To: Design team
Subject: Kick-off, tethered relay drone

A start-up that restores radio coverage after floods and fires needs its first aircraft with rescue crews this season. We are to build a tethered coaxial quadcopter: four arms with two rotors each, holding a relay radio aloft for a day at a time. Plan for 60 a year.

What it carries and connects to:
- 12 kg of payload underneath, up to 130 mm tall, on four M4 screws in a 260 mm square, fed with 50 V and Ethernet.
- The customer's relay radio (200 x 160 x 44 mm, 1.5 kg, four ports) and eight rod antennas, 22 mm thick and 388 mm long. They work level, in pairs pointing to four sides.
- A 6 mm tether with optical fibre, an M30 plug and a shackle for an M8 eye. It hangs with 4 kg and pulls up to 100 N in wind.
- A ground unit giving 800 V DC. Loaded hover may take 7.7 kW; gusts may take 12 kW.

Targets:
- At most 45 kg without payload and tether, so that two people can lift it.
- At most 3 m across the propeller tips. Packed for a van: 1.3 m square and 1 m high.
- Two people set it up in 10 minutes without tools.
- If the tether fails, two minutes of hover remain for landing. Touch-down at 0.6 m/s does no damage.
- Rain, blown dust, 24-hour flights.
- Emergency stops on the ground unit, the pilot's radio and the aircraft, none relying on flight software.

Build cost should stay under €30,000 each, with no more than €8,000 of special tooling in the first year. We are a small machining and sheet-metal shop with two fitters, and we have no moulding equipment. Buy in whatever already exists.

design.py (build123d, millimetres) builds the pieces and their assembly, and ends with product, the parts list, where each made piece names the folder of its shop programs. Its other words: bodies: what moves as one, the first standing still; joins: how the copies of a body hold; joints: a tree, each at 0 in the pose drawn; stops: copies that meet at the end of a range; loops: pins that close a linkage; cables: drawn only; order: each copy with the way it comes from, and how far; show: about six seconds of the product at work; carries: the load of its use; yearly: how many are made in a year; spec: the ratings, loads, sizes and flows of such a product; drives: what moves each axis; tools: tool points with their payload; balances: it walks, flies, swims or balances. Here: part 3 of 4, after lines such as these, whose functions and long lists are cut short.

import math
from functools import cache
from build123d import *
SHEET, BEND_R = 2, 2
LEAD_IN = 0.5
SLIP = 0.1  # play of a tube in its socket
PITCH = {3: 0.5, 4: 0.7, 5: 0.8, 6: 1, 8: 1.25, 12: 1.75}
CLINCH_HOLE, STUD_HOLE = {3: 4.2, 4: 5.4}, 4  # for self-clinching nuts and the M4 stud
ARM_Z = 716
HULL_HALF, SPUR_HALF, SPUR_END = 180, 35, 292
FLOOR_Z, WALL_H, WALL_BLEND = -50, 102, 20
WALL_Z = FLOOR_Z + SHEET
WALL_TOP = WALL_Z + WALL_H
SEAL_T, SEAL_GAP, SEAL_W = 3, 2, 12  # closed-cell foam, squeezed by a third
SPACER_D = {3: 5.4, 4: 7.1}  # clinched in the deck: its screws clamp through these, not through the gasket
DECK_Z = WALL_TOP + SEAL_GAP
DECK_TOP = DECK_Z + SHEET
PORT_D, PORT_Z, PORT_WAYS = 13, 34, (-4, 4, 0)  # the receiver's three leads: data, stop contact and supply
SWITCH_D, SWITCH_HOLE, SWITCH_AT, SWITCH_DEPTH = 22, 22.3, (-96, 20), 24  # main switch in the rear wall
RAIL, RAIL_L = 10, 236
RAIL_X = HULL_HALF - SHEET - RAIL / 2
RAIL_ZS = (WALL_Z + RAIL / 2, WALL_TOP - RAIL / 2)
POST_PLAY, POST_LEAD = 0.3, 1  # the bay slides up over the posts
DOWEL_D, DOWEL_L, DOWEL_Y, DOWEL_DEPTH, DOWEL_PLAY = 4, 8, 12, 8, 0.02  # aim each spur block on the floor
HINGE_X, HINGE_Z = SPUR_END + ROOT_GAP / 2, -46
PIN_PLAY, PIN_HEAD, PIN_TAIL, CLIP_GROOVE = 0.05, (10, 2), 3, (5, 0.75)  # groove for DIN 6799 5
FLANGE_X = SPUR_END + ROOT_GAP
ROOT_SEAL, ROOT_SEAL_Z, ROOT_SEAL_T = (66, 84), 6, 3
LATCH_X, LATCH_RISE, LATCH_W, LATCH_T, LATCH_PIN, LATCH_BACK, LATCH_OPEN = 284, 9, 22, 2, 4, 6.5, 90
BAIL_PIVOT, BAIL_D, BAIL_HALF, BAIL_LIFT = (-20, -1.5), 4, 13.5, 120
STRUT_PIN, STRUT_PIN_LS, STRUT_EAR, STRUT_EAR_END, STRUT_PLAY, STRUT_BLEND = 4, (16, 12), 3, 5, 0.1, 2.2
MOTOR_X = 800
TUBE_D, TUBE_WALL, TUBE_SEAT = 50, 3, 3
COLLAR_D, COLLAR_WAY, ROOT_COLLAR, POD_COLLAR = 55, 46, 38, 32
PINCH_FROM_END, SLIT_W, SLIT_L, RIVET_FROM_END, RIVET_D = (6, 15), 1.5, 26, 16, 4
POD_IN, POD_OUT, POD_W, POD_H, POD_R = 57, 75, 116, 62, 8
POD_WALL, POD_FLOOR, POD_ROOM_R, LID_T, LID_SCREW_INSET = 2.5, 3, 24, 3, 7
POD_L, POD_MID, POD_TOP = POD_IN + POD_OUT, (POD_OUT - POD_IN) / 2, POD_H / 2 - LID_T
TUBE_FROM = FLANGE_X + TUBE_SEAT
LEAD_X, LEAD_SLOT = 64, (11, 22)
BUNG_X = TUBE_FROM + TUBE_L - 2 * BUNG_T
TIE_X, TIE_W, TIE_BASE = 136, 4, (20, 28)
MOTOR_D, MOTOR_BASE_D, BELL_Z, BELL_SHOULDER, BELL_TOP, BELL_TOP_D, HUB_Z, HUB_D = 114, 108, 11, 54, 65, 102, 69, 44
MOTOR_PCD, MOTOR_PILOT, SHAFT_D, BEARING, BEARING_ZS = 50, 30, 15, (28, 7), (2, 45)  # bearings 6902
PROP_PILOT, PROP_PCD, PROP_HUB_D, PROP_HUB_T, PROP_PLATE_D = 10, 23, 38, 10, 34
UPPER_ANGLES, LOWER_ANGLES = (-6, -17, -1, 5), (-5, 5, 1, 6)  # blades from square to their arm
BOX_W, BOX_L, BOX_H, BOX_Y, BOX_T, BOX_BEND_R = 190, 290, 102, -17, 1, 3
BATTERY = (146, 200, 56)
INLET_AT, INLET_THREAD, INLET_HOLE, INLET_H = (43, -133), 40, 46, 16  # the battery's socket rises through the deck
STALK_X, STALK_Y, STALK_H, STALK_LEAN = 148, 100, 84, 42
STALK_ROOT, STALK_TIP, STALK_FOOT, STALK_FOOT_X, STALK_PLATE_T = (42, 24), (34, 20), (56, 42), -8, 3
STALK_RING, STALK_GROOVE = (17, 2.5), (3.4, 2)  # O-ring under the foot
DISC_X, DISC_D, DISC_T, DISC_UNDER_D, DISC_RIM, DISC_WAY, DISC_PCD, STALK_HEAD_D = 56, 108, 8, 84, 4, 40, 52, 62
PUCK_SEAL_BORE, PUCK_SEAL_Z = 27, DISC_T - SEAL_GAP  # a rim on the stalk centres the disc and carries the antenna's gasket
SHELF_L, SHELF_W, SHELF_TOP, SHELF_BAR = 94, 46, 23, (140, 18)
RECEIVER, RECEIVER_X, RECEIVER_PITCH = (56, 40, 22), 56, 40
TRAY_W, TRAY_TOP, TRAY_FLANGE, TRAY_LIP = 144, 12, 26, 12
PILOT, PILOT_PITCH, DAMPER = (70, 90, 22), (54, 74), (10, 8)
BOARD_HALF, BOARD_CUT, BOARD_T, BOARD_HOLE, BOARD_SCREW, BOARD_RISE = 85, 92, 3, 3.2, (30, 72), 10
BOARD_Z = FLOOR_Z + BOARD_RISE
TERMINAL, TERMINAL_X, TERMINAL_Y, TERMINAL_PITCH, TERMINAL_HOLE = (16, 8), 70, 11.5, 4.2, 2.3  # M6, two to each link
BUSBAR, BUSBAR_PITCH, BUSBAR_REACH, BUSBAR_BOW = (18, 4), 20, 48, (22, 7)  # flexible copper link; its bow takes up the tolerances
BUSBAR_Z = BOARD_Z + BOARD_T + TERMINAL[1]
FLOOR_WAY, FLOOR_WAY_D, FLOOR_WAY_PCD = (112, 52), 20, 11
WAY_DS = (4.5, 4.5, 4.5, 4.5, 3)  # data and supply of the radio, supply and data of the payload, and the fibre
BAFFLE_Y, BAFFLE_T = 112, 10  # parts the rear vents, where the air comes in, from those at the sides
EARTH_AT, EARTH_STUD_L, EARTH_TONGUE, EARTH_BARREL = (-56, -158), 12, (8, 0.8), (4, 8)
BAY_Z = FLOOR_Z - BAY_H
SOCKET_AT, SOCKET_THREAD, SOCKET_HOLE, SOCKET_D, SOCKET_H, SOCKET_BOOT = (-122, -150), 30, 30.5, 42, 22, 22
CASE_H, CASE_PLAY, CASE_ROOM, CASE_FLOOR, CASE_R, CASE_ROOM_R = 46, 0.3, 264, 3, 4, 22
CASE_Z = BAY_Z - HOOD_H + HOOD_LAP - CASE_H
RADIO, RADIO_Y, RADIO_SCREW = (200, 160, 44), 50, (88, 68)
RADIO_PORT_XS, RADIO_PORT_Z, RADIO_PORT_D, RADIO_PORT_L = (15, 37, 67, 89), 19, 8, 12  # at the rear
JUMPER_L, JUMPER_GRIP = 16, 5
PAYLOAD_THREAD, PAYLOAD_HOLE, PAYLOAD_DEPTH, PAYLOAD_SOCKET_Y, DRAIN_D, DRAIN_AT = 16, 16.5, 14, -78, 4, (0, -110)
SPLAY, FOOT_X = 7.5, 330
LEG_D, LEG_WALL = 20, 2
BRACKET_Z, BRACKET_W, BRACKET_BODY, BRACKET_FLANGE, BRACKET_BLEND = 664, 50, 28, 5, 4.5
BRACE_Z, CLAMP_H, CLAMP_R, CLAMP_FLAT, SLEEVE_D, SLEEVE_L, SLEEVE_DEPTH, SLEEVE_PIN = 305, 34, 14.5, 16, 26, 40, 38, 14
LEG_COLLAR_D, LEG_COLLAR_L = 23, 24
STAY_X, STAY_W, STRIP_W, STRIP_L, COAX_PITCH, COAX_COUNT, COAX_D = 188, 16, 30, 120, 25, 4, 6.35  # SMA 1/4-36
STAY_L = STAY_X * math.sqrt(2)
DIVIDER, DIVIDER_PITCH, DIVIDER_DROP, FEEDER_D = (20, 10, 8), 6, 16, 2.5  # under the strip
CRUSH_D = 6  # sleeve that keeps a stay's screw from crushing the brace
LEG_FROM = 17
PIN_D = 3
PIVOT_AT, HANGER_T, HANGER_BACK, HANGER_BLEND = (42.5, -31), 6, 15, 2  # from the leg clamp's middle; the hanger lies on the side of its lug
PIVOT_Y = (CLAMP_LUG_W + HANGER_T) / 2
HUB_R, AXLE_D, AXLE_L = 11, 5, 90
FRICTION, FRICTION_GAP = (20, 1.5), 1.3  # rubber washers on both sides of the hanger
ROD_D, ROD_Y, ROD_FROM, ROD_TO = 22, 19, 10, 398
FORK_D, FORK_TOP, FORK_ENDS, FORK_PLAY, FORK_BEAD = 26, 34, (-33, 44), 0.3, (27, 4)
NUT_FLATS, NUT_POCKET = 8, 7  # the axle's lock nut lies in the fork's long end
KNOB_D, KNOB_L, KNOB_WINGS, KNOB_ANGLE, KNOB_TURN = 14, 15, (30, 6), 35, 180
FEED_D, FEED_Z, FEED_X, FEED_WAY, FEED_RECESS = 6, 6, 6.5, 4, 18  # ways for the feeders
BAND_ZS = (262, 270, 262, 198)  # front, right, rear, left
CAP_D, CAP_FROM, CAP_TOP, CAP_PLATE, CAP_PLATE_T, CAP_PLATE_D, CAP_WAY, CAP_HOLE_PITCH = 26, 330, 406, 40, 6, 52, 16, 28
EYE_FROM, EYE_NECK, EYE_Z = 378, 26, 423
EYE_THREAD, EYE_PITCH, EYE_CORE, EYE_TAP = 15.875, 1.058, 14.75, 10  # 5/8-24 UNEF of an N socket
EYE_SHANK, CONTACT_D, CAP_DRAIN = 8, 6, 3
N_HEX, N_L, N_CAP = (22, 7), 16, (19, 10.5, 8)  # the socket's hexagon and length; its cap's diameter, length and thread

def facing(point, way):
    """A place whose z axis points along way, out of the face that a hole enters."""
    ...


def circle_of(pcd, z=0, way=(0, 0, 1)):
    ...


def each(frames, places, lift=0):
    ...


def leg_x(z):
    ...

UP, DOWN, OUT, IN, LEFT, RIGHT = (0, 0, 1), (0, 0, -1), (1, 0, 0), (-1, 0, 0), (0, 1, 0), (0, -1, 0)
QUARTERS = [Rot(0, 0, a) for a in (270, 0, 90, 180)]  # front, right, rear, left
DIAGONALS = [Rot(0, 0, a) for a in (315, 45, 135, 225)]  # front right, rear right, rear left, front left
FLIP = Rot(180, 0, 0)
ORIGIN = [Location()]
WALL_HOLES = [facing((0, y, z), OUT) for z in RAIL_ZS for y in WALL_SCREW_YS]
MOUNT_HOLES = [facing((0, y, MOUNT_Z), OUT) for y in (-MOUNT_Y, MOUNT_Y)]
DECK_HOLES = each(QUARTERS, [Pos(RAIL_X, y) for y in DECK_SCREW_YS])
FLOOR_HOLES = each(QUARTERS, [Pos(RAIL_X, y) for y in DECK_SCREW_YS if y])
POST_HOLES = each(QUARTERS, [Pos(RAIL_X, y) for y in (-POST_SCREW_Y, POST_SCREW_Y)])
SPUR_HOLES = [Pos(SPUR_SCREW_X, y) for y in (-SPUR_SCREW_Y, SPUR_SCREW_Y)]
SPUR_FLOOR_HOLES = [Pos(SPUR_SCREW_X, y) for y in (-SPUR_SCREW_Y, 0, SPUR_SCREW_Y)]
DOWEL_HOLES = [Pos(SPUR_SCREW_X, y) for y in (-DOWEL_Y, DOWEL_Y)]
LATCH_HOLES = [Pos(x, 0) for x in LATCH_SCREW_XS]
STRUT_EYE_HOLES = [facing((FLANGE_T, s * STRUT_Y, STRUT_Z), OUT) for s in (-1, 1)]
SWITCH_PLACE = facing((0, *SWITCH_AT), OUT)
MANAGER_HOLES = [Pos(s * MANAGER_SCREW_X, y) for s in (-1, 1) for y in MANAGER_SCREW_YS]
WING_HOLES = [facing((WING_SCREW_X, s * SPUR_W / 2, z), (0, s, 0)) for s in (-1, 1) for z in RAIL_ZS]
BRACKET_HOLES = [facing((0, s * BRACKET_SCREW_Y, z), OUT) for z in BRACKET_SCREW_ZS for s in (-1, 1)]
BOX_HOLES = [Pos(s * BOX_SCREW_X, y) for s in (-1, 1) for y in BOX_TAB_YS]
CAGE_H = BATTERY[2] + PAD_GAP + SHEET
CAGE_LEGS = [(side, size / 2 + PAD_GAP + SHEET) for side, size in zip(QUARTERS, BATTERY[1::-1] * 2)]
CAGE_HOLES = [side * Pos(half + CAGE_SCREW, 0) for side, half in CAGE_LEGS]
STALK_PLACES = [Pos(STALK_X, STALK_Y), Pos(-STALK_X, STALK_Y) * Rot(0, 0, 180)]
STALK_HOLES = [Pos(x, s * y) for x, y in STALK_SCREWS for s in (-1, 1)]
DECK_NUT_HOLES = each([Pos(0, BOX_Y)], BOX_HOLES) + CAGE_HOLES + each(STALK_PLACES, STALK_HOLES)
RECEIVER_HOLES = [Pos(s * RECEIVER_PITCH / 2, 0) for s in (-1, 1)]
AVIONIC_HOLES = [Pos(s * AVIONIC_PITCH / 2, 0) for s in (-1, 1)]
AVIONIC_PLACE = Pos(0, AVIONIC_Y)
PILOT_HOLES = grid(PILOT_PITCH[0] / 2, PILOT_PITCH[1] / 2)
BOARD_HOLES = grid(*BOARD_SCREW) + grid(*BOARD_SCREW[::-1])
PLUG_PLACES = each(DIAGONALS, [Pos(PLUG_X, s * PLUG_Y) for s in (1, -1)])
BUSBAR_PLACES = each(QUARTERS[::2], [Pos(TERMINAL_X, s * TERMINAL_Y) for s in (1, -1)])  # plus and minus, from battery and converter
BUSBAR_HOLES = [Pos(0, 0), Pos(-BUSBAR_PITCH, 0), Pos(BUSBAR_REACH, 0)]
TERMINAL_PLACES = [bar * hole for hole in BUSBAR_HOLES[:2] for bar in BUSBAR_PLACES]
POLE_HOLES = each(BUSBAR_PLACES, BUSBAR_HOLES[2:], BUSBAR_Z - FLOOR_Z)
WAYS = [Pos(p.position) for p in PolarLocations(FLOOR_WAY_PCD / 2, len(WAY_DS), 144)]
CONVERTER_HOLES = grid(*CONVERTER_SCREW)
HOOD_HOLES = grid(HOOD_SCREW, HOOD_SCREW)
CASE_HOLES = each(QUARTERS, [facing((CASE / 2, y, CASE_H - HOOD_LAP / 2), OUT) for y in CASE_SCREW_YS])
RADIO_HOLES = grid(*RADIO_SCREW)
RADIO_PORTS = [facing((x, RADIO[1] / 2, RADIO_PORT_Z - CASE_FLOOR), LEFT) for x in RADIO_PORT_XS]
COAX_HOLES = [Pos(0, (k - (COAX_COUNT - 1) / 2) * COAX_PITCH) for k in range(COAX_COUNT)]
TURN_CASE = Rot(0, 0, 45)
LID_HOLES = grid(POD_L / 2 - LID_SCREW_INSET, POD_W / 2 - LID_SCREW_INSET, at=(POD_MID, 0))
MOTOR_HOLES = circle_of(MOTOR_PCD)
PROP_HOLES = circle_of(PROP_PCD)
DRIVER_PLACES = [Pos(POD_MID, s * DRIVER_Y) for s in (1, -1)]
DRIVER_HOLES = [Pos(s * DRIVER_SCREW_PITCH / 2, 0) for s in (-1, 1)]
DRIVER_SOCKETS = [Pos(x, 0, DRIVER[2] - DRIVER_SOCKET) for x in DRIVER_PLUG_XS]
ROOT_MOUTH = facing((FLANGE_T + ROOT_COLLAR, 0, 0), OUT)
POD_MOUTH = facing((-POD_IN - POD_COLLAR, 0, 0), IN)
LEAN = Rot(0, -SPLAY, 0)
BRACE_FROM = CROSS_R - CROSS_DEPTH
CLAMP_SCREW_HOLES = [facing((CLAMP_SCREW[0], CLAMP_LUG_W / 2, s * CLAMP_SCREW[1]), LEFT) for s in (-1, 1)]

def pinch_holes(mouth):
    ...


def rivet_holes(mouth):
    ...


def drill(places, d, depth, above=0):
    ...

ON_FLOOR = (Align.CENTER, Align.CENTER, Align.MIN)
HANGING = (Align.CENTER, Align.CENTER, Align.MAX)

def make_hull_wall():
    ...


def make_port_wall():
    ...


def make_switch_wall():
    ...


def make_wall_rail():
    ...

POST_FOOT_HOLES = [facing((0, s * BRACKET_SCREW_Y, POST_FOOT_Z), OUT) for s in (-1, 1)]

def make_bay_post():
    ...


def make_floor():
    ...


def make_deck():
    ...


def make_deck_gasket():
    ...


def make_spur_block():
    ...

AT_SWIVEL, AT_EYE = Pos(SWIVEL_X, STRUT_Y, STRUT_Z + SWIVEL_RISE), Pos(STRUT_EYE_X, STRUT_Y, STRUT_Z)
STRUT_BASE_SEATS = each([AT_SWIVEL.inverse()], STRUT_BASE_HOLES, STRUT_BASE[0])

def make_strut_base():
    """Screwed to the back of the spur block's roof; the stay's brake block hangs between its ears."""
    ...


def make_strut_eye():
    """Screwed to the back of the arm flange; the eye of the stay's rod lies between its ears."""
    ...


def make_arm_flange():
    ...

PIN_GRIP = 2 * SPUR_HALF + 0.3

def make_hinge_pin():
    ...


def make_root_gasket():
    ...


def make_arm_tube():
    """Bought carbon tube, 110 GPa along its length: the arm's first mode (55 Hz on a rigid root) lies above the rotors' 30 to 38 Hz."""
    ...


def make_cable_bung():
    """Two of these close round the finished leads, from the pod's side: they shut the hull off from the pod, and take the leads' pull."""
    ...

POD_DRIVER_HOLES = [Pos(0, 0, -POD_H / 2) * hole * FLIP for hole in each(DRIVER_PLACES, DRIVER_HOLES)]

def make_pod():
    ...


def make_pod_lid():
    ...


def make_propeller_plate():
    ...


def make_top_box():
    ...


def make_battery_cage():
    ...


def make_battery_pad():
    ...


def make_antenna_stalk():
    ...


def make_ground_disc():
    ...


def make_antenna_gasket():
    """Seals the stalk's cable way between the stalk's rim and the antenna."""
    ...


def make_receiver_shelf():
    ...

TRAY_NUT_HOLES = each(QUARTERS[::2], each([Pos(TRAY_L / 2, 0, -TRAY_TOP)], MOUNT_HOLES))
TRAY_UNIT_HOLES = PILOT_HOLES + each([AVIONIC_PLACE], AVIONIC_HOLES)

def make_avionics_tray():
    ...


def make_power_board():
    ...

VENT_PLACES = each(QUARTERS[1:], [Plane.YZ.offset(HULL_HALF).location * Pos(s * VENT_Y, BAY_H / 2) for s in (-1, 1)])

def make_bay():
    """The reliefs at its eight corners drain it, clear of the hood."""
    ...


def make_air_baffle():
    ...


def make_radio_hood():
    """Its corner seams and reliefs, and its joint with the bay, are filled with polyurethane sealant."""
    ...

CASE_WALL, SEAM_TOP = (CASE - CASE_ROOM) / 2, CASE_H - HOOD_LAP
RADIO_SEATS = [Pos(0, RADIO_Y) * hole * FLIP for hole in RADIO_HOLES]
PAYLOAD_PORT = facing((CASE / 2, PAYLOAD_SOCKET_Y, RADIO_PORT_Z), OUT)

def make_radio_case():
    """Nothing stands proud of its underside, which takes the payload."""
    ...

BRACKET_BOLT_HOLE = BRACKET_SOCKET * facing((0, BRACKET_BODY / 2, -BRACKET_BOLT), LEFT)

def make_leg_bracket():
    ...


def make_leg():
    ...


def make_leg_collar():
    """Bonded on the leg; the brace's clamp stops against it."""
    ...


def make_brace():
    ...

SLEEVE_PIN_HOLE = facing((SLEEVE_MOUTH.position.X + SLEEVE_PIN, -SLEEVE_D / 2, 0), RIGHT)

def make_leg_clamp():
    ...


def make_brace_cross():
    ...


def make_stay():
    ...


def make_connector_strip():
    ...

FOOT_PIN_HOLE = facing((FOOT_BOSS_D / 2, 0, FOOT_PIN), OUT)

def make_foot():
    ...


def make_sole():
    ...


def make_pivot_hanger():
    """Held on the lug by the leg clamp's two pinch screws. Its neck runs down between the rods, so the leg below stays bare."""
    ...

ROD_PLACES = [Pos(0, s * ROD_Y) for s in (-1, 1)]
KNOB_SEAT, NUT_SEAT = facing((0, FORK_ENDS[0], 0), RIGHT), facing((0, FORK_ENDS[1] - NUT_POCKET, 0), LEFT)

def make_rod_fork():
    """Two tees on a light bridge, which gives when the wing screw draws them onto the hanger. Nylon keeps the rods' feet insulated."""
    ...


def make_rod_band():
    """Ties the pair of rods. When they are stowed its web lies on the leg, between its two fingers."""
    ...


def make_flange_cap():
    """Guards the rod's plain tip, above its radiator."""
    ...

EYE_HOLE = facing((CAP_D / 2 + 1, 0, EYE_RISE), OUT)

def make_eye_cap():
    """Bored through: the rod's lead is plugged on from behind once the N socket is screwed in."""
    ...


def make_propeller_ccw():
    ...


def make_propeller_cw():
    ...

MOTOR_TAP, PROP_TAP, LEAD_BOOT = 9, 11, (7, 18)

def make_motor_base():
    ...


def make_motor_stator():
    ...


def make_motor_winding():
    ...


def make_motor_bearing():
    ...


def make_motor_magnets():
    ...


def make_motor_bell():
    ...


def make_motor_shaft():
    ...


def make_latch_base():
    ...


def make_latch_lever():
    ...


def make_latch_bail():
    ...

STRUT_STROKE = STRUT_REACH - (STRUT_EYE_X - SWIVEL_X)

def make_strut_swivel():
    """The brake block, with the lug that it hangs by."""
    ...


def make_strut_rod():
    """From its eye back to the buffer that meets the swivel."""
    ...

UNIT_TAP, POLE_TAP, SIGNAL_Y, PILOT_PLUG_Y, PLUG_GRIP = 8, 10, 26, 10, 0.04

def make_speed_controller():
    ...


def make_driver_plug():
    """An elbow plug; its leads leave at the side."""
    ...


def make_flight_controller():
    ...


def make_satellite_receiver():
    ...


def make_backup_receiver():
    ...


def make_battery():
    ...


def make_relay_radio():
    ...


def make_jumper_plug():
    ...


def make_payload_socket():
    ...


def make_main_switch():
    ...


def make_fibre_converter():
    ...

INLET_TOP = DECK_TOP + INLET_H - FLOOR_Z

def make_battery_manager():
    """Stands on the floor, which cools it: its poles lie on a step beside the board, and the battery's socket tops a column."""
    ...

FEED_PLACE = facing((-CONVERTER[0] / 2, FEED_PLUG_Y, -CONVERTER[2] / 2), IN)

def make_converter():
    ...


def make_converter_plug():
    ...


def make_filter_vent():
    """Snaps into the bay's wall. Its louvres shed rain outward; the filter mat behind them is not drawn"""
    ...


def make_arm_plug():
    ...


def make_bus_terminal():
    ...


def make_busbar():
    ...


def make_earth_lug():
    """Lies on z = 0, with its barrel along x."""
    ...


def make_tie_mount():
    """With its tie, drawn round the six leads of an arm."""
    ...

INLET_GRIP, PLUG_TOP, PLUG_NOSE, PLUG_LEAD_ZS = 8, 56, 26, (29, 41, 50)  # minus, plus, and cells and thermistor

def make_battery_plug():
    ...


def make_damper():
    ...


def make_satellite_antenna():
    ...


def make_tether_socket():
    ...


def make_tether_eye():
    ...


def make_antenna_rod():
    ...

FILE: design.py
def make_rod_connector():
    with BuildPart() as connector:
        Cylinder(EYE_THREAD / 2, EYE_SHANK, align=HANGING)
        Cylinder(CONTACT_D / 2, CAP_D / 2 + 1 + FEED_D / 2, align=HANGING)  # rear contact, with the lead's push-on elbow
        with BuildSketch():
            RegularPolygon(N_HEX[0] / 2, 6, major_radius=False)
        extrude(amount=N_HEX[1])
        Cylinder(EYE_THREAD / 2, N_L, align=ON_FLOOR)
        drill([Pos(0, 0, N_L)], 9, N_L - N_HEX[1])
    return connector.part


def make_connector_cap():
    """Screws onto the N socket, and seals on its mouth."""
    d, length, grip = N_CAP
    with BuildPart() as cap:
        Cylinder(d / 2, length, align=ON_FLOOR)
        chamfer(cap.edges().sort_by(Axis.Z)[-1], 1)
        drill(ORIGIN, EYE_THREAD, 0, grip)
        drill([Pos(0, 0, length)], 6, 1.5)
    return cap.part


def make_axle():
    """A wing screw; its origin is the middle of the collar's face."""
    span, t = KNOB_WINGS
    with BuildPart() as knob:
        with BuildSketch(Plane.XZ) as wings:
            Polygon((-KNOB_D / 2, 0), (KNOB_D / 2, 0), (span / 2, KNOB_L / 3), (span / 2, KNOB_L),
                    (-span / 2, KNOB_L), (-span / 2, KNOB_L / 3), align=None)
            fillet(wings.vertices().group_by(Axis.Y)[-1], t / 2)
        extrude(amount=t / 2, both=True)
        Cylinder(KNOB_D / 2, KNOB_L - 2, align=ON_FLOOR)
        Cylinder(AXLE_D / 2, AXLE_L, align=HANGING)
        chamfer(knob.edges().sort_by(Axis.Z)[0], LEAD_IN)
    return knob.part


def make_eye_plug():
    with BuildPart() as plug:
        Cylinder((EYE_CORE - SLIP) / 2, 6, align=HANGING)
        Cylinder(EYE_CORE / 2 + 2, 1.5, align=ON_FLOOR)
    return plug.part


def make_coax_socket():
    """A two-way divider: the radio's jumper and two feeders below, a test port above."""
    with BuildPart() as jack:
        Cylinder(COAX_D / 2, 14, align=ON_FLOOR)
        Box(*DIVIDER, align=HANGING)
        with GridLocations(DIVIDER_PITCH, 0, 3, 1):
            Cylinder(2.5, DIVIDER_DROP, align=HANGING)
    return jack.part


def make_dust_cap():
    with BuildPart() as cap:
        Cylinder(5, 14, align=ON_FLOOR)
        fillet(cap.edges().sort_by(Axis.Z)[-1], 3)
        drill(ORIGIN, COAX_D, 0, 9)
    return cap.part


def grommet(hole, grip, ways):
    """ways: the place and diameter of each lead that it seals."""
    with BuildPart() as ring:
        Cylinder(hole / 2, grip, align=ON_FLOOR)
        with Locations((0, 0, -0.75), (0, 0, grip + 0.75)):
            Cylinder(hole / 2 + 2, 1.5)
        for place, d in ways:
            drill([place], d, 2, grip + 2)
    return ring.part


def make_lead_grommet():
    with BuildPart() as ring:
        with BuildSketch():
            SlotOverall(LEAD_SLOT[1], LEAD_SLOT[0], rotation=90)
        extrude(amount=-LID_T)
        for z, lip in ((0, 2), (-LID_T - 1.5, 0.8)):
            with BuildSketch(Plane.XY.offset(z)):
                SlotOverall(LEAD_SLOT[1] + 2 * lip, LEAD_SLOT[0] + 2 * lip, rotation=90)
            extrude(amount=1.5)
        with BuildSketch():
            SlotOverall(LEAD_BOOT[1], LEAD_BOOT[0], rotation=90)
        extrude(amount=2 * LID_T, both=True, mode=Mode.SUBTRACT)
    return ring.part


# ================================================================ bought: fasteners
def screw(standard, d, length):
    """Origin under the head, or on top of a countersunk one, shank along -z."""
    head, high, key = {"ISO4762": {3: (5.5, 3, 2.5), 4: (7, 4, 3), 5: (8.5, 5, 4)},
                       "ISO7380": {3: (5.7, 1.65, 2), 4: (7.6, 2.2, 2.5), 6: (10.5, 3.3, 4)},
                       "ISO10642": {3: (6.72, 0, 2)}}[standard][d]
    crown = {"ISO4762": [(head / 2, 0), (head / 2, 0.9 * high), (0.45 * head, high)],
             "ISO7380": [(head / 2, 0), (head / 2, 0.15 * high), (0.4 * head, 0.65 * high), (0.25 * head, high)],
             "ISO10642": [(head / 2, 0)]}[standard]
    with BuildPart() as fastener:
        with BuildSketch(Plane.XZ):
            Polygon((0, -length), (0.4 * d, -length), (d / 2, 0.1 * d - length),
                    (d / 2, 0 if high else (d - head) / 2), *crown, (0, high), align=None)
        revolve(axis=Axis.Z)
        with BuildSketch(Plane.XY.offset(high)):
            RegularPolygon(key / 2, 6, major_radius=False)
        extrude(amount=-0.35 * d, mode=Mode.SUBTRACT)
    return fastener.part


def nut(d, flats, high, collar=0):
    with BuildPart() as hexagon:
        with BuildSketch():
            RegularPolygon(flats / 2, 6, major_radius=False)
        extrude(amount=high)
        if collar:
            Cylinder(0.46 * flats, high + collar, align=ON_FLOOR)
        drill(ORIGIN, d, 0, high + collar)
    return hexagon.part


def clinch_nut(d, body, high):
    with BuildPart() as insert:
        Cylinder(body / 2, high, align=ON_FLOOR)
        Cylinder(CLINCH_HOLE[d] / 2, 0.9, align=HANGING)
        drill(ORIGIN, d, 1, high)
    return insert.part


def sleeve(d, length, bore):
    with BuildPart() as tube:
        Cylinder(d / 2, length, align=ON_FLOOR)
        drill(ORIGIN, bore, 0, length)
    return tube.part


def dowel_pin(d, length):
    with BuildPart() as dowel:
        Cylinder(d / 2, length, align=ON_FLOOR)
        chamfer(dowel.edges().filter_by(GeomType.CIRCLE), 0.4)
    return dowel.part


def o_ring(bore, cord):
    with BuildPart() as ring:
        Torus((bore + cord) / 2, cord / 2)
    return ring.part


def make_earth_stud():
    with BuildPart() as stud:
        Cylinder(STUD_HOLE / 2, EARTH_STUD_L, align=ON_FLOOR)
        chamfer(stud.edges().sort_by(Axis.Z)[-1], 0.45)
    return stud.part


RIVET_GRIP = (COLLAR_D - TUBE_D) / 2 + TUBE_WALL + 0.3


def make_rivet():
    with BuildPart() as rivet:
        Cylinder(RIVET_D / 2, RIVET_GRIP, align=HANGING)
        with BuildSketch(Plane.XZ):
            with Locations((0, 0), (0, -RIVET_GRIP)):
                Ellipse(3.5, 2.4)
            with Locations((0, -RIVET_GRIP / 2)):
                Rectangle(8, RIVET_GRIP, mode=Mode.SUBTRACT)
                Rectangle(4, 12, align=(Align.MAX, Align.CENTER), mode=Mode.SUBTRACT)
        revolve(axis=Axis.Z)
    return rivet.part


def make_e_clip():
    with BuildPart() as clip:
        with BuildSketch():
            Circle(5.5)
            Circle(CLIP_GROOVE[0] / 2, mode=Mode.SUBTRACT)
            Rectangle(6, 4.2, align=(Align.MIN, Align.CENTER), mode=Mode.SUBTRACT)
        extrude(amount=0.7)
    return clip.part


# ================================================================ where every copy stands
HULL = Pos(0, 0, ARM_Z)
SIDES, ARMS = each([HULL], QUARTERS), each([HULL], DIAGONALS)
FLOOR, DECK, BAY = (HULL * Pos(0, 0, z) for z in (FLOOR_Z, DECK_TOP, BAY_Z))
WALLS = each(SIDES, [Pos(HULL_HALF, 0, 0)])
TRAY, BOARD = HULL * Pos(0, 0, TRAY_TOP), HULL * Pos(0, 0, BOARD_Z)
HOOD_AT, CASE_AT = BAY * TURN_CASE, HULL * Pos(0, 0, CASE_Z) * TURN_CASE
STALKS = each([DECK], STALK_PLACES)
DISCS = each(STALKS, [Pos(DISC_X, 0, STALK_H)])
RECEIVER_AT = WALLS[3] * Pos(RECEIVER_X, 0, SHELF_TOP)
FLANGES = each(ARMS, [Pos(FLANGE_X, 0, 0)])
HINGES = each(ARMS, [Pos(HINGE_X, 0, HINGE_Z)])
LATCHES = each(ARMS, [Pos(LATCH_X, 0, DECK_TOP + LATCH_RISE)])
BAILS = each(LATCHES, [Pos(BAIL_PIVOT[0], 0, BAIL_PIVOT[1])])

PODS = each(ARMS, [Pos(MOTOR_X, 0, 0)])
MOTORS = each(PODS, [Pos(0, 0, POD_H / 2), Pos(0, 0, -POD_H / 2) * FLIP])  # upper and lower of each arm
HANDS = [hand * side for hand in (1, -1, 1, -1) for side in (1, -1)]
ROTORS = [motor * Rot(0, 0, angle) for motor, angle in zip(MOTORS, [a for upper, lower in zip(UPPER_ANGLES, LOWER_ANGLES) for a in (upper, -lower)])]
PROPS = [rotor * Pos(0, 0, HUB_Z + PROP_HUB_T / 2) * (FLIP if k % 2 else Location()) for k, rotor in enumerate(ROTORS)]
LEGS = each(QUARTERS, [Pos(FOOT_X, 0, 0) * LEAN])
BRACKETS = each(QUARTERS, [Pos(HULL_HALF, 0, BRACKET_Z)])
CLAMPS = each(QUARTERS, [Pos(leg_x(BRACE_Z), 0, BRACE_Z)])
HANGERS = each(CLAMPS, [Plane.XZ.offset(-PIVOT_Y - HANGER_T / 2).location])
PIVOTS = each(CLAMPS, [Pos(PIVOT_AT[0], PIVOT_Y, PIVOT_AT[1]) * LEAN])
AXLES = each(PIVOTS, [KNOB_SEAT * Rot(0, 0, KNOB_ANGLE)])
STAYS = each(DIAGONALS, [Pos(STAY_L / 2, 0, BRACE_Z + LEG_D / 2)])
STRIP = STAYS[3] * Pos(0, 0, SHEET)
STAY_SEATS = [quarter * Pos(STAY_X, 0, BRACE_Z + LEG_D / 2 + n * SHEET) for quarter, n in zip(QUARTERS, (2, 1, 1, 2))]
BUSBARS = each([HULL], BUSBAR_PLACES, BUSBAR_Z)
SWIVELS, STRUT_EYES = each(ARMS, [AT_SWIVEL]), each(ARMS, [AT_EYE])
DRIVERS = each(PODS, DRIVER_PLACES, POD_FLOOR - POD_H / 2)
VENTS_AT, SWITCH = each([BAY], VENT_PLACES), WALLS[2] * SWITCH_PLACE
RADIO_AT, PAYLOAD_SOCKET = CASE_AT * Pos(0, RADIO_Y, CASE_FLOOR), CASE_AT * PAYLOAD_PORT
JUMPERS = each([RADIO_AT], RADIO_PORTS, RADIO_PORT_L - JUMPER_GRIP)
EYES = each(PIVOTS, [ROD_PLACES[1] * Pos(0, 0, EYE_FROM) * EYE_HOLE])
LEG_COLLAR_S = (BRACE_Z + CLAMP_H / 2 + LEG_COLLAR_D / 2 * math.sin(math.radians(SPLAY))) / math.cos(math.radians(SPLAY))
INLET, EARTH = DECK * Pos(*INLET_AT), BAY * Pos(*EARTH_AT)
EARTH_LUG = EARTH * Pos(0, 0, SHEET) * Rot(0, 0, 180)
PADS = each([DECK], [Pos(0, s * BATTERY[1] / 4, CAGE_H - SHEET) * FLIP for s in (-1, 1)] + [
    side * Location(Plane((half - SHEET, 0, BATTERY[2] / 2), x_dir=LEFT, z_dir=IN)) for side, half in CAGE_LEGS])
FRICTION_WASHERS = each(PIVOTS, [facing((0, s * HANGER_T / 2, 0), (0, s, 0)) for s in (-1, 1)])
COLLARS = [(frame, mouth) for flange, pod in zip(FLANGES, PODS) for frame, mouth in ((flange, ROOT_MOUTH), (pod, POD_MOUTH))]


def under(frame, places, depth):
    """Places for screws that go in from below."""
    return [frame * place * Pos(0, 0, -depth) * FLIP for place in places]


# name: standard, thread, length, places. Each screw that has no lock nut is set with medium thread locker, which also seals those in the deck.
SCREWS = {
    "Floor screw": ("ISO7380", 3, 10, under(FLOOR, FLOOR_HOLES, 0)),
    "Post screw": ("ISO4762", 4, 20, each([FLOOR], POST_HOLES, SHEET + RAIL)),
    "Spur floor screw": ("ISO7380", 4, 10, under(FLOOR, each(DIAGONALS, SPUR_FLOOR_HOLES), 0)),
    "Wall screw": ("ISO7380", 3, 8, each(WALLS, WALL_HOLES)),
    "Wing screw": ("ISO7380", 3, 8, each(ARMS, WING_HOLES, SHEET)),
    "Mount screw": ("ISO7380", 4, 8, each(WALLS[:3], MOUNT_HOLES)),
    "Shelf screw": ("ISO7380", 4, 10, each(WALLS[3:], MOUNT_HOLES, SHEET)),
    "Converter screw": ("ISO7380", 4, 8, each([FLOOR], CONVERTER_HOLES, SHEET)),
    "Board screw": ("ISO7380", 3, 8, each([BOARD], BOARD_HOLES, BOARD_T)),
    "Manager screw": ("ISO7380", 4, 8, under(FLOOR, MANAGER_HOLES, 0)),
    "Link screw": ("ISO7380", 6, 10, each(BUSBARS, BUSBAR_HOLES, BUSBAR[1])),
    "Tray screw": ("ISO7380", 3, 6, under(TRAY, TRAY_UNIT_HOLES, SHEET)),
    "Deck screw": ("ISO7380", 3, 10, each([DECK], DECK_HOLES)),
    "Spur deck screw": ("ISO7380", 4, 12, each([DECK], each(DIAGONALS, SPUR_HOLES))),
    "Latch screw": ("ISO7380", 4, 12, each([DECK], each(DIAGONALS, LATCH_HOLES), LATCH_T)),
    "Strut base screw": ("ISO4762", 4, 14, each(SWIVELS, STRUT_BASE_SEATS)),
    "Strut eye screw": ("ISO7380", 4, 16, each(FLANGES, STRUT_EYE_HOLES)),
    "Cage screw": ("ISO7380", 3, 6, each([DECK], CAGE_HOLES, SHEET)),
    "Box screw": ("ISO4762", 3, 6, each([DECK * Pos(0, BOX_Y)], BOX_HOLES, BOX_T)),
    "Stalk screw": ("ISO4762", 3, 8, each(STALKS, STALK_HOLES, STALK_PLATE_T)),
    "Disc screw": ("ISO4762", 3, 16, [p for disc in DISCS for p in under(disc, circle_of(DISC_PCD), STALK_PLATE_T)]),
    "Receiver screw": ("ISO7380", 3, 8, under(RECEIVER_AT, RECEIVER_HOLES, SHEET)),
    "Bracket screw": ("ISO4762", 4, 16, each(BRACKETS, BRACKET_HOLES, BRACKET_FLANGE)),
    "Bay screw": ("ISO7380", 4, 10, each(WALLS, each([Pos(0, 0, FLOOR_Z)], POST_FOOT_HOLES))),
    "Hood screw": ("ISO4762", 4, 8, under(HOOD_AT, HOOD_HOLES, SHEET)),
    "Radio screw": ("ISO10642", 3, 8, each([CASE_AT], RADIO_SEATS)),
    "Case screw": ("ISO7380", 3, 8, each([CASE_AT], CASE_HOLES, SHEET + CASE_PLAY)),
    "Leg bolt": ("ISO4762", 4, 35, each(BRACKETS, [BRACKET_BOLT_HOLE])),
    "Clamp screw": ("ISO7380", 4, 20, each(CLAMPS, CLAMP_SCREW_HOLES, HANGER_T)),
    "Stay screw": ("ISO7380", 4, 30, STAY_SEATS),
    "Pinch screw": ("ISO4762", 4, 16, [frame * hole for frame, mouth in COLLARS for hole in pinch_holes(mouth)]),
    "Driver screw": ("ISO10642", 3, 8, each(PODS, POD_DRIVER_HOLES)),
    "Lid screw": ("ISO10642", 3, 10, each(PODS, LID_HOLES, POD_H / 2)),
    "Motor screw": ("ISO4762", 4, 10, [p for motor in MOTORS for p in under(motor, MOTOR_HOLES, LID_T)]),
    "Propeller screw": ("ISO7380", 4, 20, each(ROTORS, PROP_HOLES, HUB_Z + PROP_HUB_T + SHEET)),
}
LEG_NUTS = each(SCREWS["Leg bolt"][3], [Pos(0, 0, -BRACKET_BODY) * FLIP])
STAY_NUTS = each(QUARTERS, [Pos(STAY_X, 0, BRACE_Z - LEG_D / 2) * FLIP])
SWIVEL_PINS, EYE_PINS = (each(places, [facing((0, -length / 2, 0), LEFT)]) for places, length in zip((SWIVELS, STRUT_EYES), STRUT_PIN_LS))
SHELF_NUTS = each(SCREWS["Shelf screw"][3], [Pos(0, 0, -2 * SHEET) * FLIP])
TRAY_NUTS = under(TRAY, TRAY_NUT_HOLES, SHEET)
RIVETS = [frame * hole for frame, mouth in COLLARS for hole in rivet_holes(mouth)]
PINS = each(HINGES, [facing((0, -SPUR_HALF, 0), LEFT)])
CLIPS = each(HINGES, [Location(Plane((0, PIN_GRIP - SPUR_HALF, 0), x_dir=UP, z_dir=LEFT))])
SPRING_PINS = each(CLAMPS, [SLEEVE_PIN_HOLE * FLIP]) + each(LEGS, [FOOT_PIN_HOLE * Pos(0, 0, -0.5) * FLIP])


def placed(part, places):
    return [place * part for place in places]


def screws(name):
    *size, places = SCREWS[name]
    return placed(screw(*size), places)


if __name__ == "__main__":
    assembly = Compound(children=[
        FLOOR * make_floor(),  # Floor-1
        *placed(make_hull_wall(), WALLS[:2]),  # Hull wall
        WALLS[2] * make_switch_wall(),  # Switch wall-1
        WALLS[3] * make_port_wall(),  # Port wall-1
        *placed(make_wall_rail(), each(SIDES, [Pos(RAIL_X, 0, z) for z in RAIL_ZS])),  # Wall rail
        *placed(make_spur_block(), each(ARMS, [Pos(SPUR_END, 0, 0)])),  # Spur block
        *placed(dowel_pin(DOWEL_D, DOWEL_L), each(ARMS, DOWEL_HOLES, FLOOR_Z)),  # Dowel
        *placed(make_bay_post(), each(WALLS, [Pos(-SHEET - POST_PLAY, 0, FLOOR_Z)])),  # Bay post
        HULL * Pos(0, 0, DECK_Z - SEAL_T) * make_deck_gasket(),  # Deck gasket-1
        *placed(sleeve(SPACER_D[3], SEAL_GAP + SHEET, 3.2), each([HULL], DECK_HOLES, WALL_TOP)),  # Deck spacer
        *placed(sleeve(SPACER_D[4], SEAL_GAP + SHEET, 4.2), each(ARMS, SPUR_HOLES, WALL_TOP)),  # Spur spacer
        HULL * Pos(0, 0, DECK_Z) * make_deck(),  # Deck-1
        DECK * Pos(0, BOX_Y) * make_top_box(),  # Top box-1
        DECK * make_battery(),  # Battery-1
        DECK * make_battery_cage(),  # Battery cage-1
        *placed(make_battery_pad(), PADS),  # Battery pad
        INLET * Pos(0, 0, -SHEET) * grommet(INLET_HOLE, SHEET, [(Location(), INLET_THREAD)]),  # Deck grommet-1
        INLET * make_battery_plug(),  # Battery plug-1
        *placed(make_antenna_stalk(), STALKS),  # Antenna stalk
        *placed(o_ring(*STALK_RING), each(STALKS, ORIGIN, STALK_GROOVE[1] / 2)),  # Stalk seal
        *placed(make_ground_disc(), DISCS),  # Ground disc
        *placed(make_antenna_gasket(), each(DISCS, ORIGIN, PUCK_SEAL_Z)),  # Antenna gasket
        *placed(make_satellite_antenna(), each(DISCS, ORIGIN, DISC_T)),  # Satellite antenna
        WALLS[3] * make_receiver_shelf(),  # Receiver shelf-1
        RECEIVER_AT * make_backup_receiver(),  # Backup receiver-1
        TRAY * make_avionics_tray(),  # Avionics tray-1
        *placed(make_damper(), each([TRAY], PILOT_HOLES)),  # Damper
        TRAY * Pos(0, 0, DAMPER[1]) * make_flight_controller(),  # Flight controller-1
        TRAY * AVIONIC_PLACE * make_satellite_receiver(),  # Satellite receiver-1
        WALLS[1] * Pos(-SHEET, 0, 0) * make_fibre_converter(),  # Fibre converter-1
        FLOOR * make_battery_manager(),  # Battery manager-1
        SWITCH * make_main_switch(),  # Main switch-1
        SWITCH * Pos(0, 0, -SHEET) * FLIP * nut(SWITCH_D, 27, 4),  # Switch nut-1
        BOARD * make_power_board(),  # Power board-1
        *placed(make_arm_plug(), each([BOARD], PLUG_PLACES, BOARD_T)),  # Arm plug
        *placed(make_bus_terminal(), each([BOARD], TERMINAL_PLACES, BOARD_T)),  # Bus terminal
        *placed(make_busbar(), BUSBARS),  # Bus link
        *placed(make_tie_mount(), each(ARMS, [Pos(TIE_X, 0, WALL_Z)])),  # Tie mount
        *placed(sleeve(CLINCH_HOLE[3], BOARD_RISE, 3), each([FLOOR], BOARD_HOLES)),  # Standoff
        FLOOR * make_converter(),  # Converter-1
        FLOOR * FEED_PLACE * make_converter_plug(),  # Converter plug-1
        BAY * make_bay(),  # Bay-1
        *placed(make_filter_vent(), VENTS_AT),  # Filter vent
        BAY * Pos(*SOCKET_AT) * make_tether_socket(),  # Tether socket-1
        BAY * Pos(*SOCKET_AT, SHEET) * nut(SOCKET_THREAD, 36, 6),  # Socket nut-1
        FLOOR * Plane.XZ.offset(-BAFFLE_Y - BAFFLE_T).location * make_air_baffle(),  # Air baffle-1
        EARTH * make_earth_stud(),  # Earth stud-1
        EARTH_LUG * make_earth_lug(),  # Earth lug-1
        EARTH_LUG * Pos(0, 0, EARTH_TONGUE[1]) * nut(4, 7, 3.2, 1.8),  # Earth nut-1
        HOOD_AT * make_radio_hood(),  # Radio hood-1
        CASE_AT * make_radio_case(),  # Radio case-1
        RADIO_AT * make_relay_radio(),  # Relay radio-1
        *placed(make_jumper_plug(), JUMPERS),  # Jumper plug
        PAYLOAD_SOCKET * make_payload_socket(),  # Payload socket-1
        PAYLOAD_SOCKET * Pos(0, 0, -CASE_WALL) * FLIP * nut(PAYLOAD_THREAD, 20, 4),  # Payload nut-1
        FLOOR * Pos(*FLOOR_WAY) * grommet(FLOOR_WAY_D, SHEET, zip(WAYS, WAY_DS)),  # Floor grommet-1
        BAY * Pos(*FLOOR_WAY, -SHEET) * grommet(FLOOR_WAY_D, 2 * SHEET, zip(WAYS, WAY_DS[:4])),  # Hood grommet-1
        WALLS[3] * Plane.YZ.offset(-SHEET).location * Pos(0, PORT_Z) * grommet(PORT_D, SHEET, [(Pos(y, 0), 3) for y in PORT_WAYS]),  # Wall grommet-1
        *placed(make_strut_base(), SWIVELS),  # Strut base
        *placed(make_strut_swivel(), SWIVELS),  # Strut swivel
        *placed(make_strut_rod(), STRUT_EYES),  # Strut rod
        *placed(make_strut_eye(), STRUT_EYES),  # Strut eye
        *placed(dowel_pin(STRUT_PIN, STRUT_PIN_LS[0]), SWIVEL_PINS),  # Swivel pin
        *placed(dowel_pin(STRUT_PIN, STRUT_PIN_LS[1]), EYE_PINS),  # Eye pin
        *placed(make_latch_base(), LATCHES),  # Latch base
        *placed(make_latch_lever(), LATCHES),  # Latch lever
        *placed(make_latch_bail(), BAILS),  # Latch bail
        *placed(make_arm_flange(), FLANGES),  # Arm flange
        *placed(make_root_gasket(), each(FLANGES, [Plane.YZ.offset(-ROOT_SEAL_T).location])),  # Root gasket
        *placed(make_hinge_pin(), PINS),  # Hinge pin
        *placed(make_e_clip(), CLIPS),  # Hinge clip
        *placed(make_arm_tube(), each(ARMS, [Pos(TUBE_FROM, 0, 0)])),  # Arm tube
        *placed(make_cable_bung(), each(ARMS, [Plane.YZ.offset(BUNG_X).location * Rot(0, 0, a) for a in (0, 180)])),  # Cable bung
        *placed(make_rivet(), RIVETS),  # Collar rivet
        *placed(make_pod(), PODS),  # Pod
        *placed(make_pod_lid(), each(PODS, ORIGIN, POD_TOP)),  # Pod lid
        *placed(make_speed_controller(), DRIVERS),  # Speed controller
        *placed(make_driver_plug(), each(DRIVERS, DRIVER_SOCKETS[:1])),  # Supply plug
        *placed(make_driver_plug(), each(DRIVERS, DRIVER_SOCKETS[1:])),  # Phase plug
        *placed(make_lead_grommet(), each(MOTORS, [Pos(LEAD_X, 0)])),  # Lead grommet
        *placed(make_motor_base(), MOTORS),  # Motor base
        *placed(make_motor_stator(), MOTORS),  # Motor stator
        *placed(make_motor_winding(), MOTORS),  # Motor winding
        *placed(make_motor_bearing(), each(MOTORS, [Pos(0, 0, z) for z in BEARING_ZS])),  # Motor bearing
        *placed(make_motor_shaft(), ROTORS),  # Motor shaft
        *placed(make_motor_magnets(), ROTORS),  # Motor magnets
        *placed(make_motor_bell(), ROTORS),  # Motor bell
        *placed(make_propeller_ccw(), [p for p, hand in zip(PROPS, HANDS) if hand > 0]),  # Propeller CCW
        *placed(make_propeller_cw(), [p for p, hand in zip(PROPS, HANDS) if hand < 0]),  # Propeller CW
        *placed(make_propeller_plate(), each(ROTORS, ORIGIN, HUB_Z + PROP_HUB_T)),  # Propeller plate
        *placed(make_leg_bracket(), BRACKETS),  # Leg bracket
        *placed(make_leg(), each(LEGS, ORIGIN, LEG_FROM)),  # Leg
        *placed(make_leg_collar(), each(LEGS, ORIGIN, LEG_COLLAR_S)),  # Leg collar
        *placed(make_leg_clamp(), CLAMPS),  # Leg clamp
        *placed(make_brace(), each(QUARTERS, [Pos(BRACE_FROM, 0, BRACE_Z)])),  # Brace
        Pos(0, 0, BRACE_Z) * make_brace_cross(),  # Brace cross-1
        Pos(0, 0, BRACE_Z - SLEEVE_D / 2) * make_tether_eye(),  # Tether eye-1
        *placed(sleeve(CRUSH_D, LEG_D, 4.2), each(QUARTERS, [Pos(STAY_X, 0, BRACE_Z - LEG_D / 2)])),  # Brace sleeve
        *placed(make_stay(), STAYS[::2]),  # Stay
        STRIP * make_connector_strip(),  # Connector strip-1
        *placed(make_coax_socket(), each([STRIP], COAX_HOLES)),  # Coax socket
        *placed(nut(COAX_D, 10, 3), each([STRIP], COAX_HOLES, SHEET)),  # Coax nut
        *placed(make_dust_cap(), each([STRIP], COAX_HOLES, SHEET + 3)),  # Dust cap
        *placed(make_foot(), LEGS),  # Foot
        *placed(make_sole(), each(QUARTERS, [Pos(FOOT_X, 0, 0)])),  # Sole
        *placed(sleeve(PIN_D, SLEEVE_D, 1.8), SPRING_PINS),  # Spring pin
        *placed(make_pivot_hanger(), HANGERS),  # Pivot hanger
        *placed(sleeve(*FRICTION, AXLE_D + FORK_PLAY), FRICTION_WASHERS),  # Friction washer
        *placed(make_rod_fork(), PIVOTS),  # Rod fork
        *placed(make_antenna_rod(), each(PIVOTS, ROD_PLACES, ROD_FROM)),  # Antenna rod
        *placed(make_rod_band(), [pivot * Pos(0, 0, z) for pivot, z in zip(PIVOTS, BAND_ZS)]),  # Rod band
        *placed(make_flange_cap(), each(PIVOTS, ROD_PLACES[:1], CAP_FROM)),  # Flange cap
        *placed(make_eye_cap(), each(PIVOTS, ROD_PLACES[1:], EYE_FROM)),  # Eye cap
        *placed(make_rod_connector(), EYES),  # Rod connector
        *placed(make_connector_cap(), each(EYES, ORIGIN, N_L - N_CAP[2])),  # Connector cap
        *placed(make_eye_plug(), each(EYES, [Pos(0, 0, -CAP_D - 2) * FLIP])),  # Eye plug
        *placed(clinch_nut(3, 6.3, 1.5), under(DECK, DECK_NUT_HOLES, SHEET)),  # Deck nut
        *placed(clinch_nut(4, 7.9, 2), TRAY_NUTS),  # Tray nut
        *placed(clinch_nut(4, 7.9, 2), each([HOOD_AT], HOOD_HOLES, SHEET)),  # Bay nut
        *placed(nut(4, 7, 3.2, 1.8), SHELF_NUTS),  # Shelf nut
        *placed(nut(4, 7, 3.2, 1.8), LEG_NUTS),  # Leg nut
        *placed(nut(4, 7, 3.2, 1.8), STAY_NUTS),  # Stay nut
        *placed(nut(AXLE_D, NUT_FLATS, 4.7, 1.5), each(PIVOTS, [NUT_SEAT])),  # Axle nut
        *placed(make_axle(), AXLES),  # Axle
        *screws("Floor screw"),  # Floor screw
        *screws("Post screw"),  # Post screw
        *screws("Spur floor screw"),  # Spur floor screw
        *screws("Wall screw"),  # Wall screw
        *screws("Wing screw"),  # Wing screw
        *screws("Mount screw"),  # Mount screw
        *screws("Shelf screw"),  # Shelf screw
        *screws("Converter screw"),  # Converter screw
        *screws("Board screw"),  # Board screw
        *screws("Manager screw"),  # Manager screw
        *screws("Link screw"),  # Link screw
        *screws("Tray screw"),  # Tray screw
        *screws("Deck screw"),  # Deck screw
        *screws("Spur deck screw"),  # Spur deck screw
        *screws("Latch screw"),  # Latch screw
        *screws("Strut base screw"),  # Strut base screw
        *screws("Strut eye screw"),  # Strut eye screw
        *screws("Cage screw"),  # Cage screw
        *screws("Box screw"),  # Box screw
        *screws("Stalk screw"),  # Stalk screw
        *screws("Disc screw"),  # Disc screw
        *screws("Receiver screw"),  # Receiver screw
        *screws("Bracket screw"),  # Bracket screw
        *screws("Bay screw"),  # Bay screw
        *screws("Hood screw"),  # Hood screw
        *screws("Radio screw"),  # Radio screw
        *screws("Case screw"),  # Case screw
        *screws("Leg bolt"),  # Leg bolt
        *screws("Clamp screw"),  # Clamp screw
        *screws("Stay screw"),  # Stay screw
        *screws("Pinch screw"),  # Pinch screw
        *screws("Driver screw"),  # Driver screw
        *screws("Lid screw"),  # Lid screw
        *screws("Motor screw"),  # Motor screw
        *screws("Propeller screw"),  # Propeller screw
    ])


# ================================================================ pieces
GREY, BLACK, STEEL = "#c3c8bf paint", "#1a1b1d anodised aluminium", "stainless steel"
PLATE, BILLET = "aluminium 5052-H32", "aluminium 6061-T6"
MADE = {
    **dict.fromkeys(["Floor", "Hull wall", "Port wall", "Switch wall", "Deck", "Bay", "Radio hood", "Receiver shelf", "Connector strip"], (PLATE, GREY)),
    **dict.fromkeys(["Spur block", "Arm flange", "Pod", "Pod lid", "Radio case", "Leg bracket",
                     "Leg clamp", "Leg collar", "Brace cross", "Foot", "Flange cap", "Eye cap"], (BILLET, GREY)),
    **dict.fromkeys(["Wall rail", "Bay post"], (BILLET, "aluminium")),
    **dict.fromkeys(["Top box", "Battery cage", "Avionics tray"], (PLATE, "aluminium")),
    **dict.fromkeys(["Stay", "Propeller plate"], (BILLET, BLACK)),
    "Pivot hanger": (BILLET, BLACK), "Rod fork": ("PA12", "black plastic"),
    **dict.fromkeys(["Deck gasket", "Root gasket", "Antenna gasket", "Battery pad", "Air baffle"], ("foam", "black foam")),  # closed-cell EPDM
    "Cable bung": ("rubber EPDM", "black rubber"), "Sole": ("foam", "grey foam"),
    "Antenna stalk": ("PA12", "#ddd0b8 plastic"), "Rod band": ("PA12", "#e0cfa8 plastic"),
    "Ground disc": (BILLET, "#c8963c anodised aluminium"), "Hinge pin": ("stainless steel 420", STEEL), "Power board": ("FR4", "green"),
    **dict.fromkeys(["Strut base", "Strut eye"], (BILLET, "aluminium")),
}
MOTOR_UNIT = "outrunner motor 10025, 100 rpm/V, 50 V 2 kW, 4.1 N m continuous"
LATCH_UNIT = "stainless over-centre draw latch 4000 N, adjustable, with safety catch"
STRUT_UNIT = f"sliding friction stay 250 N, stroke {STRUT_STROKE:.0f}: rod with eye and end buffer, in a brake block with a lug"


def bought(what, finish, material, grams, threads=()):
    return {"bought": what, "finish": finish, "material": material, "grams": grams, **({"threads": list(threads)} if threads else {})}


def thread(places, d, start, end, male=False, pitch=None):
    return [{"male": male, "d": d, "pitch": pitch or PITCH[d], "from": tuple((p * Pos(0, 0, start)).position),
             "to": tuple((p * Pos(0, 0, end)).position)} for p in places]


BOUGHT = {
    "Motor base": bought(MOTOR_UNIT, BLACK, "aluminium", 195, thread(MOTOR_HOLES, 4, 0, MOTOR_TAP)),
    "Motor stator": bought(MOTOR_UNIT, "steel", "electrical steel", 300),
    "Motor winding": bought(MOTOR_UNIT, "copper", "copper", 165),
    "Motor bearing": bought(MOTOR_UNIT, "steel", "bearing steel", 17),
    "Motor shaft": bought(MOTOR_UNIT, "steel", "steel", 45),
    "Motor magnets": bought(MOTOR_UNIT, "nickel", "steel", 144),
    "Motor bell": bought(MOTOR_UNIT, BLACK, "aluminium", 136, thread(PROP_HOLES, 4, HUB_Z, HUB_Z - PROP_TAP)),
    "Propeller CCW": bought("carbon propeller 37 x 11 inch CCW", "#26282b plastic", "carbon fibre", 190),
    "Propeller CW": bought("carbon propeller 37 x 11 inch CW", "#26282b plastic", "carbon fibre", 190),
    "Arm tube": bought("roll-wrapped carbon tube 50 x 44, cut, drilled and painted", GREY, "carbon fibre", 306),
    "Leg": bought("roll-wrapped carbon tube 20 x 16, cut and drilled", "#1a1b1d plastic", "carbon fibre", 113),
    "Brace": bought("roll-wrapped carbon tube 20 x 16, cut and drilled", "#1a1b1d plastic", "carbon fibre", 44),
    "Speed controller": bought("potted sensorless speed controller 100 V 80 A, freewheeling (no regenerative braking)",
                               BLACK, "aluminium", 110, thread(DRIVER_HOLES, 3, 0, UNIT_TAP)),
    "Supply plug": bought("keyed elbow plug 60 A, two poles and two signal pins", "yellow plastic", "PA6", 6),

    "Phase plug": bought("keyed elbow plug 60 A, three poles", "yellow plastic", "PA6", 6),
    "Strut swivel": bought(STRUT_UNIT, STEEL, STEEL, 13),
    "Strut rod": bought(STRUT_UNIT, STEEL, STEEL, 35),
    "Latch base": bought(LATCH_UNIT, STEEL, STEEL, 16),
    "Latch lever": bought(LATCH_UNIT, STEEL, STEEL, 36),
    "Latch bail": bought(LATCH_UNIT, STEEL, STEEL, 11),
    "Converter": bought("potted tether converter 800 V to 50 V 200 A, 97%, with sealed fans, input filter, fuse and enable input",
                        BLACK, "aluminium", 3300, thread(CONVERTER_HOLES, 4, 0, -UNIT_TAP) + thread(POLE_HOLES[2:], 6, 0, -POLE_TAP)),
    "Converter plug": bought("sealed keyed plug 1000 V 16 A, two poles and earth", "orange plastic", "PA6", 25),
    "Filter vent": bought("snap-in louvred filter vent 76 x 50, IP54", "#c3c8bf plastic", "ABS", 15),
    "Battery": bought("lithium polymer pack 12S 12 Ah 40 C in a sealed hard case, IP65, with protection, fuse, cell taps and thermistor",
                      "#30343a plastic", "ABS", 3500),
    "Battery manager": bought("battery manager 12S, 250 A (500 A for 30 s): ideal diode, main switch with soft start and stop latch, "
                              "2 A balancing charger, charge gauge, M40 socket", BLACK, "aluminium", 450,
                              thread(MANAGER_HOLES, 4, SHEET, SHEET + UNIT_TAP) + thread(POLE_HOLES[:2], 6, 0, -POLE_TAP)
                              + thread([Pos(*INLET_AT)], INLET_THREAD, INLET_TOP - INLET_GRIP, INLET_TOP, True, 1.5)),
    "Main switch": bought("lit mushroom stop switch M22, twist to release, 60 V 3 A, IP67, with panel gasket", "#c0281e plastic", "PA6", 30,
                          thread(ORIGIN, SWITCH_D, 0, -12, True, 1)),
    "Switch nut": bought("lock nut M22x1", "black plastic", "PA6", 2, thread(ORIGIN, SWITCH_D, 0, 4, False, 1)),
    "Flight controller": bought("flight controller 5 V, three inertial units, barometer, compass",
                                "#c8501e plastic", "aluminium", 120, thread(PILOT_HOLES, 3, 0, UNIT_TAP)),
    "Satellite receiver": bought("dual-antenna RTK receiver 12 V 3 W", BLACK, "aluminium", 150, thread(AVIONIC_HOLES, 3, 0, UNIT_TAP)),
    "Fibre converter": bought("fibre to Ethernet and serial converter 12 V 3 W, with stop contact",
                              BLACK, "aluminium", 150, thread(MOUNT_HOLES, 4, 0, -UNIT_TAP)),
    "Backup receiver": bought("control radio receiver 5 V, with stop contact", "black plastic", "ABS", 40, thread(RECEIVER_HOLES, 3, 0, UNIT_TAP)),
    "Satellite antenna": bought("multi-band GNSS antenna 78 mm, MCX", "white plastic", "ASA", 110, thread(circle_of(DISC_PCD), 3, 0, UNIT_TAP)),
    "Relay radio": bought("four-port mesh relay radio 36 to 75 V 60 W, IP67", "aluminium", "aluminium", 1500,
                          thread(RADIO_HOLES, 3, 0, UNIT_TAP) + thread(RADIO_PORTS, COAX_D, RADIO_PORT_L - JUMPER_GRIP, RADIO_PORT_L, True, 0.706)),
    "Jumper plug": bought("SMA plug 1/4-36", "gold", "brass", 3, thread(ORIGIN, COAX_D, 0, JUMPER_GRIP, False, 0.706)),
    "Payload socket": bought("sealed panel socket M16, 60 V 5 A and Ethernet", "nickel", "brass", 20,
                             thread(ORIGIN, PAYLOAD_THREAD, 0, -PAYLOAD_DEPTH, True, 1.5)),
    "Payload nut": bought("lock nut M16x1.5", "nickel", "brass", 5, thread(ORIGIN, PAYLOAD_THREAD, 0, 4, False, 1.5)),
    "Antenna rod": bought(f"glass-fibre collinear antenna {ROD_D} x {ROD_TO - ROD_FROM}, radiating over its lower 300",
                          "black plastic", "glass fibre", 85),
    "Rod connector": bought("N bulkhead socket 5/8-24", "nickel", "brass", 28,
                            thread(ORIGIN, EYE_THREAD, 0, -EYE_SHANK, True, EYE_PITCH) + thread(ORIGIN, EYE_THREAD, N_HEX[1], N_L, True, EYE_PITCH)),
    "Connector cap": bought("N protective cap 5/8-24 with gasket, IP67", "nickel", "brass", 11,
                            thread(ORIGIN, EYE_THREAD, 0, N_CAP[2], False, EYE_PITCH)),
    "Axle": bought(f"wing screw M{AXLE_D} x {AXLE_L}, black stainless stud and collar with moulded wings", "black plastic", STEEL, 18,
                   thread(ORIGIN, AXLE_D, 0, -AXLE_L, True)),
    "Eye plug": bought("blanking plug 15, set in sealant", "#c3c8bf plastic", "ABS", 1),
    "Coax socket": bought("two-way antenna divider with SMA bulkhead test port", "gold", "brass", 12, thread(ORIGIN, COAX_D, 0, 14, True, 0.706)),
    "Coax nut": bought("SMA nut 1/4-36", "gold", "brass", 1, thread(ORIGIN, COAX_D, 0, 3, False, 0.706)),
    "Dust cap": bought("SMA dust cap", "#c0281e rubber", "rubber", 1),
    "Tether socket": bought("hybrid tether socket 1000 V 15 A, two poles, earth and fibre, M30, with potted boot",
                            "brass", "brass", 120, thread(ORIGIN, SOCKET_THREAD, 0, 16, True, 1.5)),
    "Socket nut": bought("jam nut M30x1.5", "brass", "brass", 20, thread(ORIGIN, SOCKET_THREAD, 0, 6, False, 1.5)),
    "Tether eye": bought("eye bolt DIN 580 M8", STEEL, STEEL, 50, thread(ORIGIN, 8, 0, 13, True)),
    "Arm plug": bought("XT60 board socket and plug 60 A", "yellow plastic", "PA6", 8),
    "Bus terminal": bought("board screw terminal M6 250 A", "tin", "brass", 15, thread(ORIGIN, 6, TERMINAL[1], 0.3)),
    "Bus link": bought("flexible laminated copper link 18 x 4, 70 mm2, 250 A", "tin", "copper", 55),
    "Earth lug": bought("ring terminal M4 1.5 mm2", "tin", "copper", 1),
    "Battery plug": bought("screw-locked elbow plug 60 V 250 A (500 A for 30 s), with pins for cell taps and thermistor", "black plastic", "PA6", 100,
                           thread(ORIGIN, INLET_THREAD, INLET_H - INLET_GRIP, INLET_H, False, 1.5)),
    "Tie mount": bought("adhesive stand-off mount with releasable cable tie", "black plastic", "PA6", 3),
    "Deck spacer": bought("self-clinching spacer 5.4 x 3.2 x 4", "aluminium", "aluminium", 0.2),
    "Spur spacer": bought("self-clinching spacer 7.1 x 4.2 x 4", "aluminium", "aluminium", 0.3),
    "Brace sleeve": bought("spacer 6 x 4.2 x 20", "aluminium", "aluminium", 1),
    "Friction washer": bought("rubber washer 20 x 5.3 x 1.5, EPDM 50 Shore A", "black rubber", "rubber EPDM", 0.5),
    "Stalk seal": {"bought": "ORING {}x{}".format(*STALK_RING), "finish": "black rubber", "material": "rubber EPDM"},
    "Damper": bought("rubber bobbin mount 10 x 8 M3", "black rubber", "rubber", 2,
                     thread(ORIGIN, 3, 0, 5) + thread(ORIGIN, 3, DAMPER[1], DAMPER[1] + 6, True)),
    "Floor grommet": bought("split five-way grommet 20 for 2 mm", "black rubber", "rubber", 2),
    "Hood grommet": bought("split four-way grommet 20 for 4 mm", "black rubber", "rubber", 2),
    "Wall grommet": bought("split three-way grommet 13 for 2 mm", "black rubber", "rubber", 1),
    "Deck grommet": bought("grommet 46 x 40 for 2 mm", "black rubber", "rubber", 4),
    "Lead grommet": bought("oval grommet 22 x 11", "black rubber", "rubber", 1),
    "Collar rivet": {"bought": f"RIVET {RIVET_D}x{RIVET_GRIP:g}", "finish": "aluminium", "material": "aluminium"},
    "Spring pin": bought("spring pin ISO 8752 3 x 26", STEEL, STEEL, 1),
    "Hinge clip": {"bought": "DIN6799 5", "finish": STEEL},
    "Dowel": {"bought": f"ISO2338 {DOWEL_D}x{DOWEL_L}", "finish": STEEL},
    **{name: {"bought": f"ISO2338 {STRUT_PIN}x{length}", "finish": STEEL} for name, length in zip(("Swivel pin", "Eye pin"), STRUT_PIN_LS)},
    "Standoff": {"bought": f"STANDOFF M3x{BOARD_RISE}"},
    **{name: {"bought": size, "finish": STEEL} for name, size in (
        ("Deck nut", "CLINCH M3"), ("Tray nut", "CLINCH M4"), ("Bay nut", "CLINCH M4"), ("Shelf nut", "ISO10511 M4"), ("Leg nut", "ISO10511 M4"),
        ("Earth stud", f"STUD M4x{EARTH_STUD_L}"), ("Earth nut", "ISO10511 M4"),
        ("Stay nut", "ISO10511 M4"), ("Axle nut", "ISO7040 M5"))},
    **{name: {"bought": f"{standard} M{d}x{length}", "finish": STEEL, "material": "stainless steel 304"}
       for name, (standard, d, length, _) in SCREWS.items()},
}
PIECES = {name: {"folder": name.lower().replace(" ", "_"), "material": material, "finish": finish}
          for name, (material, finish) in MADE.items()} | BOUGHT
PIECES["Eye cap"]["threads"] = thread([EYE_HOLE], EYE_THREAD, 0, -EYE_TAP, pitch=EYE_PITCH)


# ================================================================ bodies, joins and joints
def own(name, k=0, count=1):
    """The copies of a piece that belong to the k-th arm, leg or motor."""
    return [f"{name}-{k * count + i + 1}" for i in range(count)]


def one(name, k=0):
    return f"{name}-{k + 1}"


def spot(frame, *point):
    return tuple((frame * Pos(*point)).position)
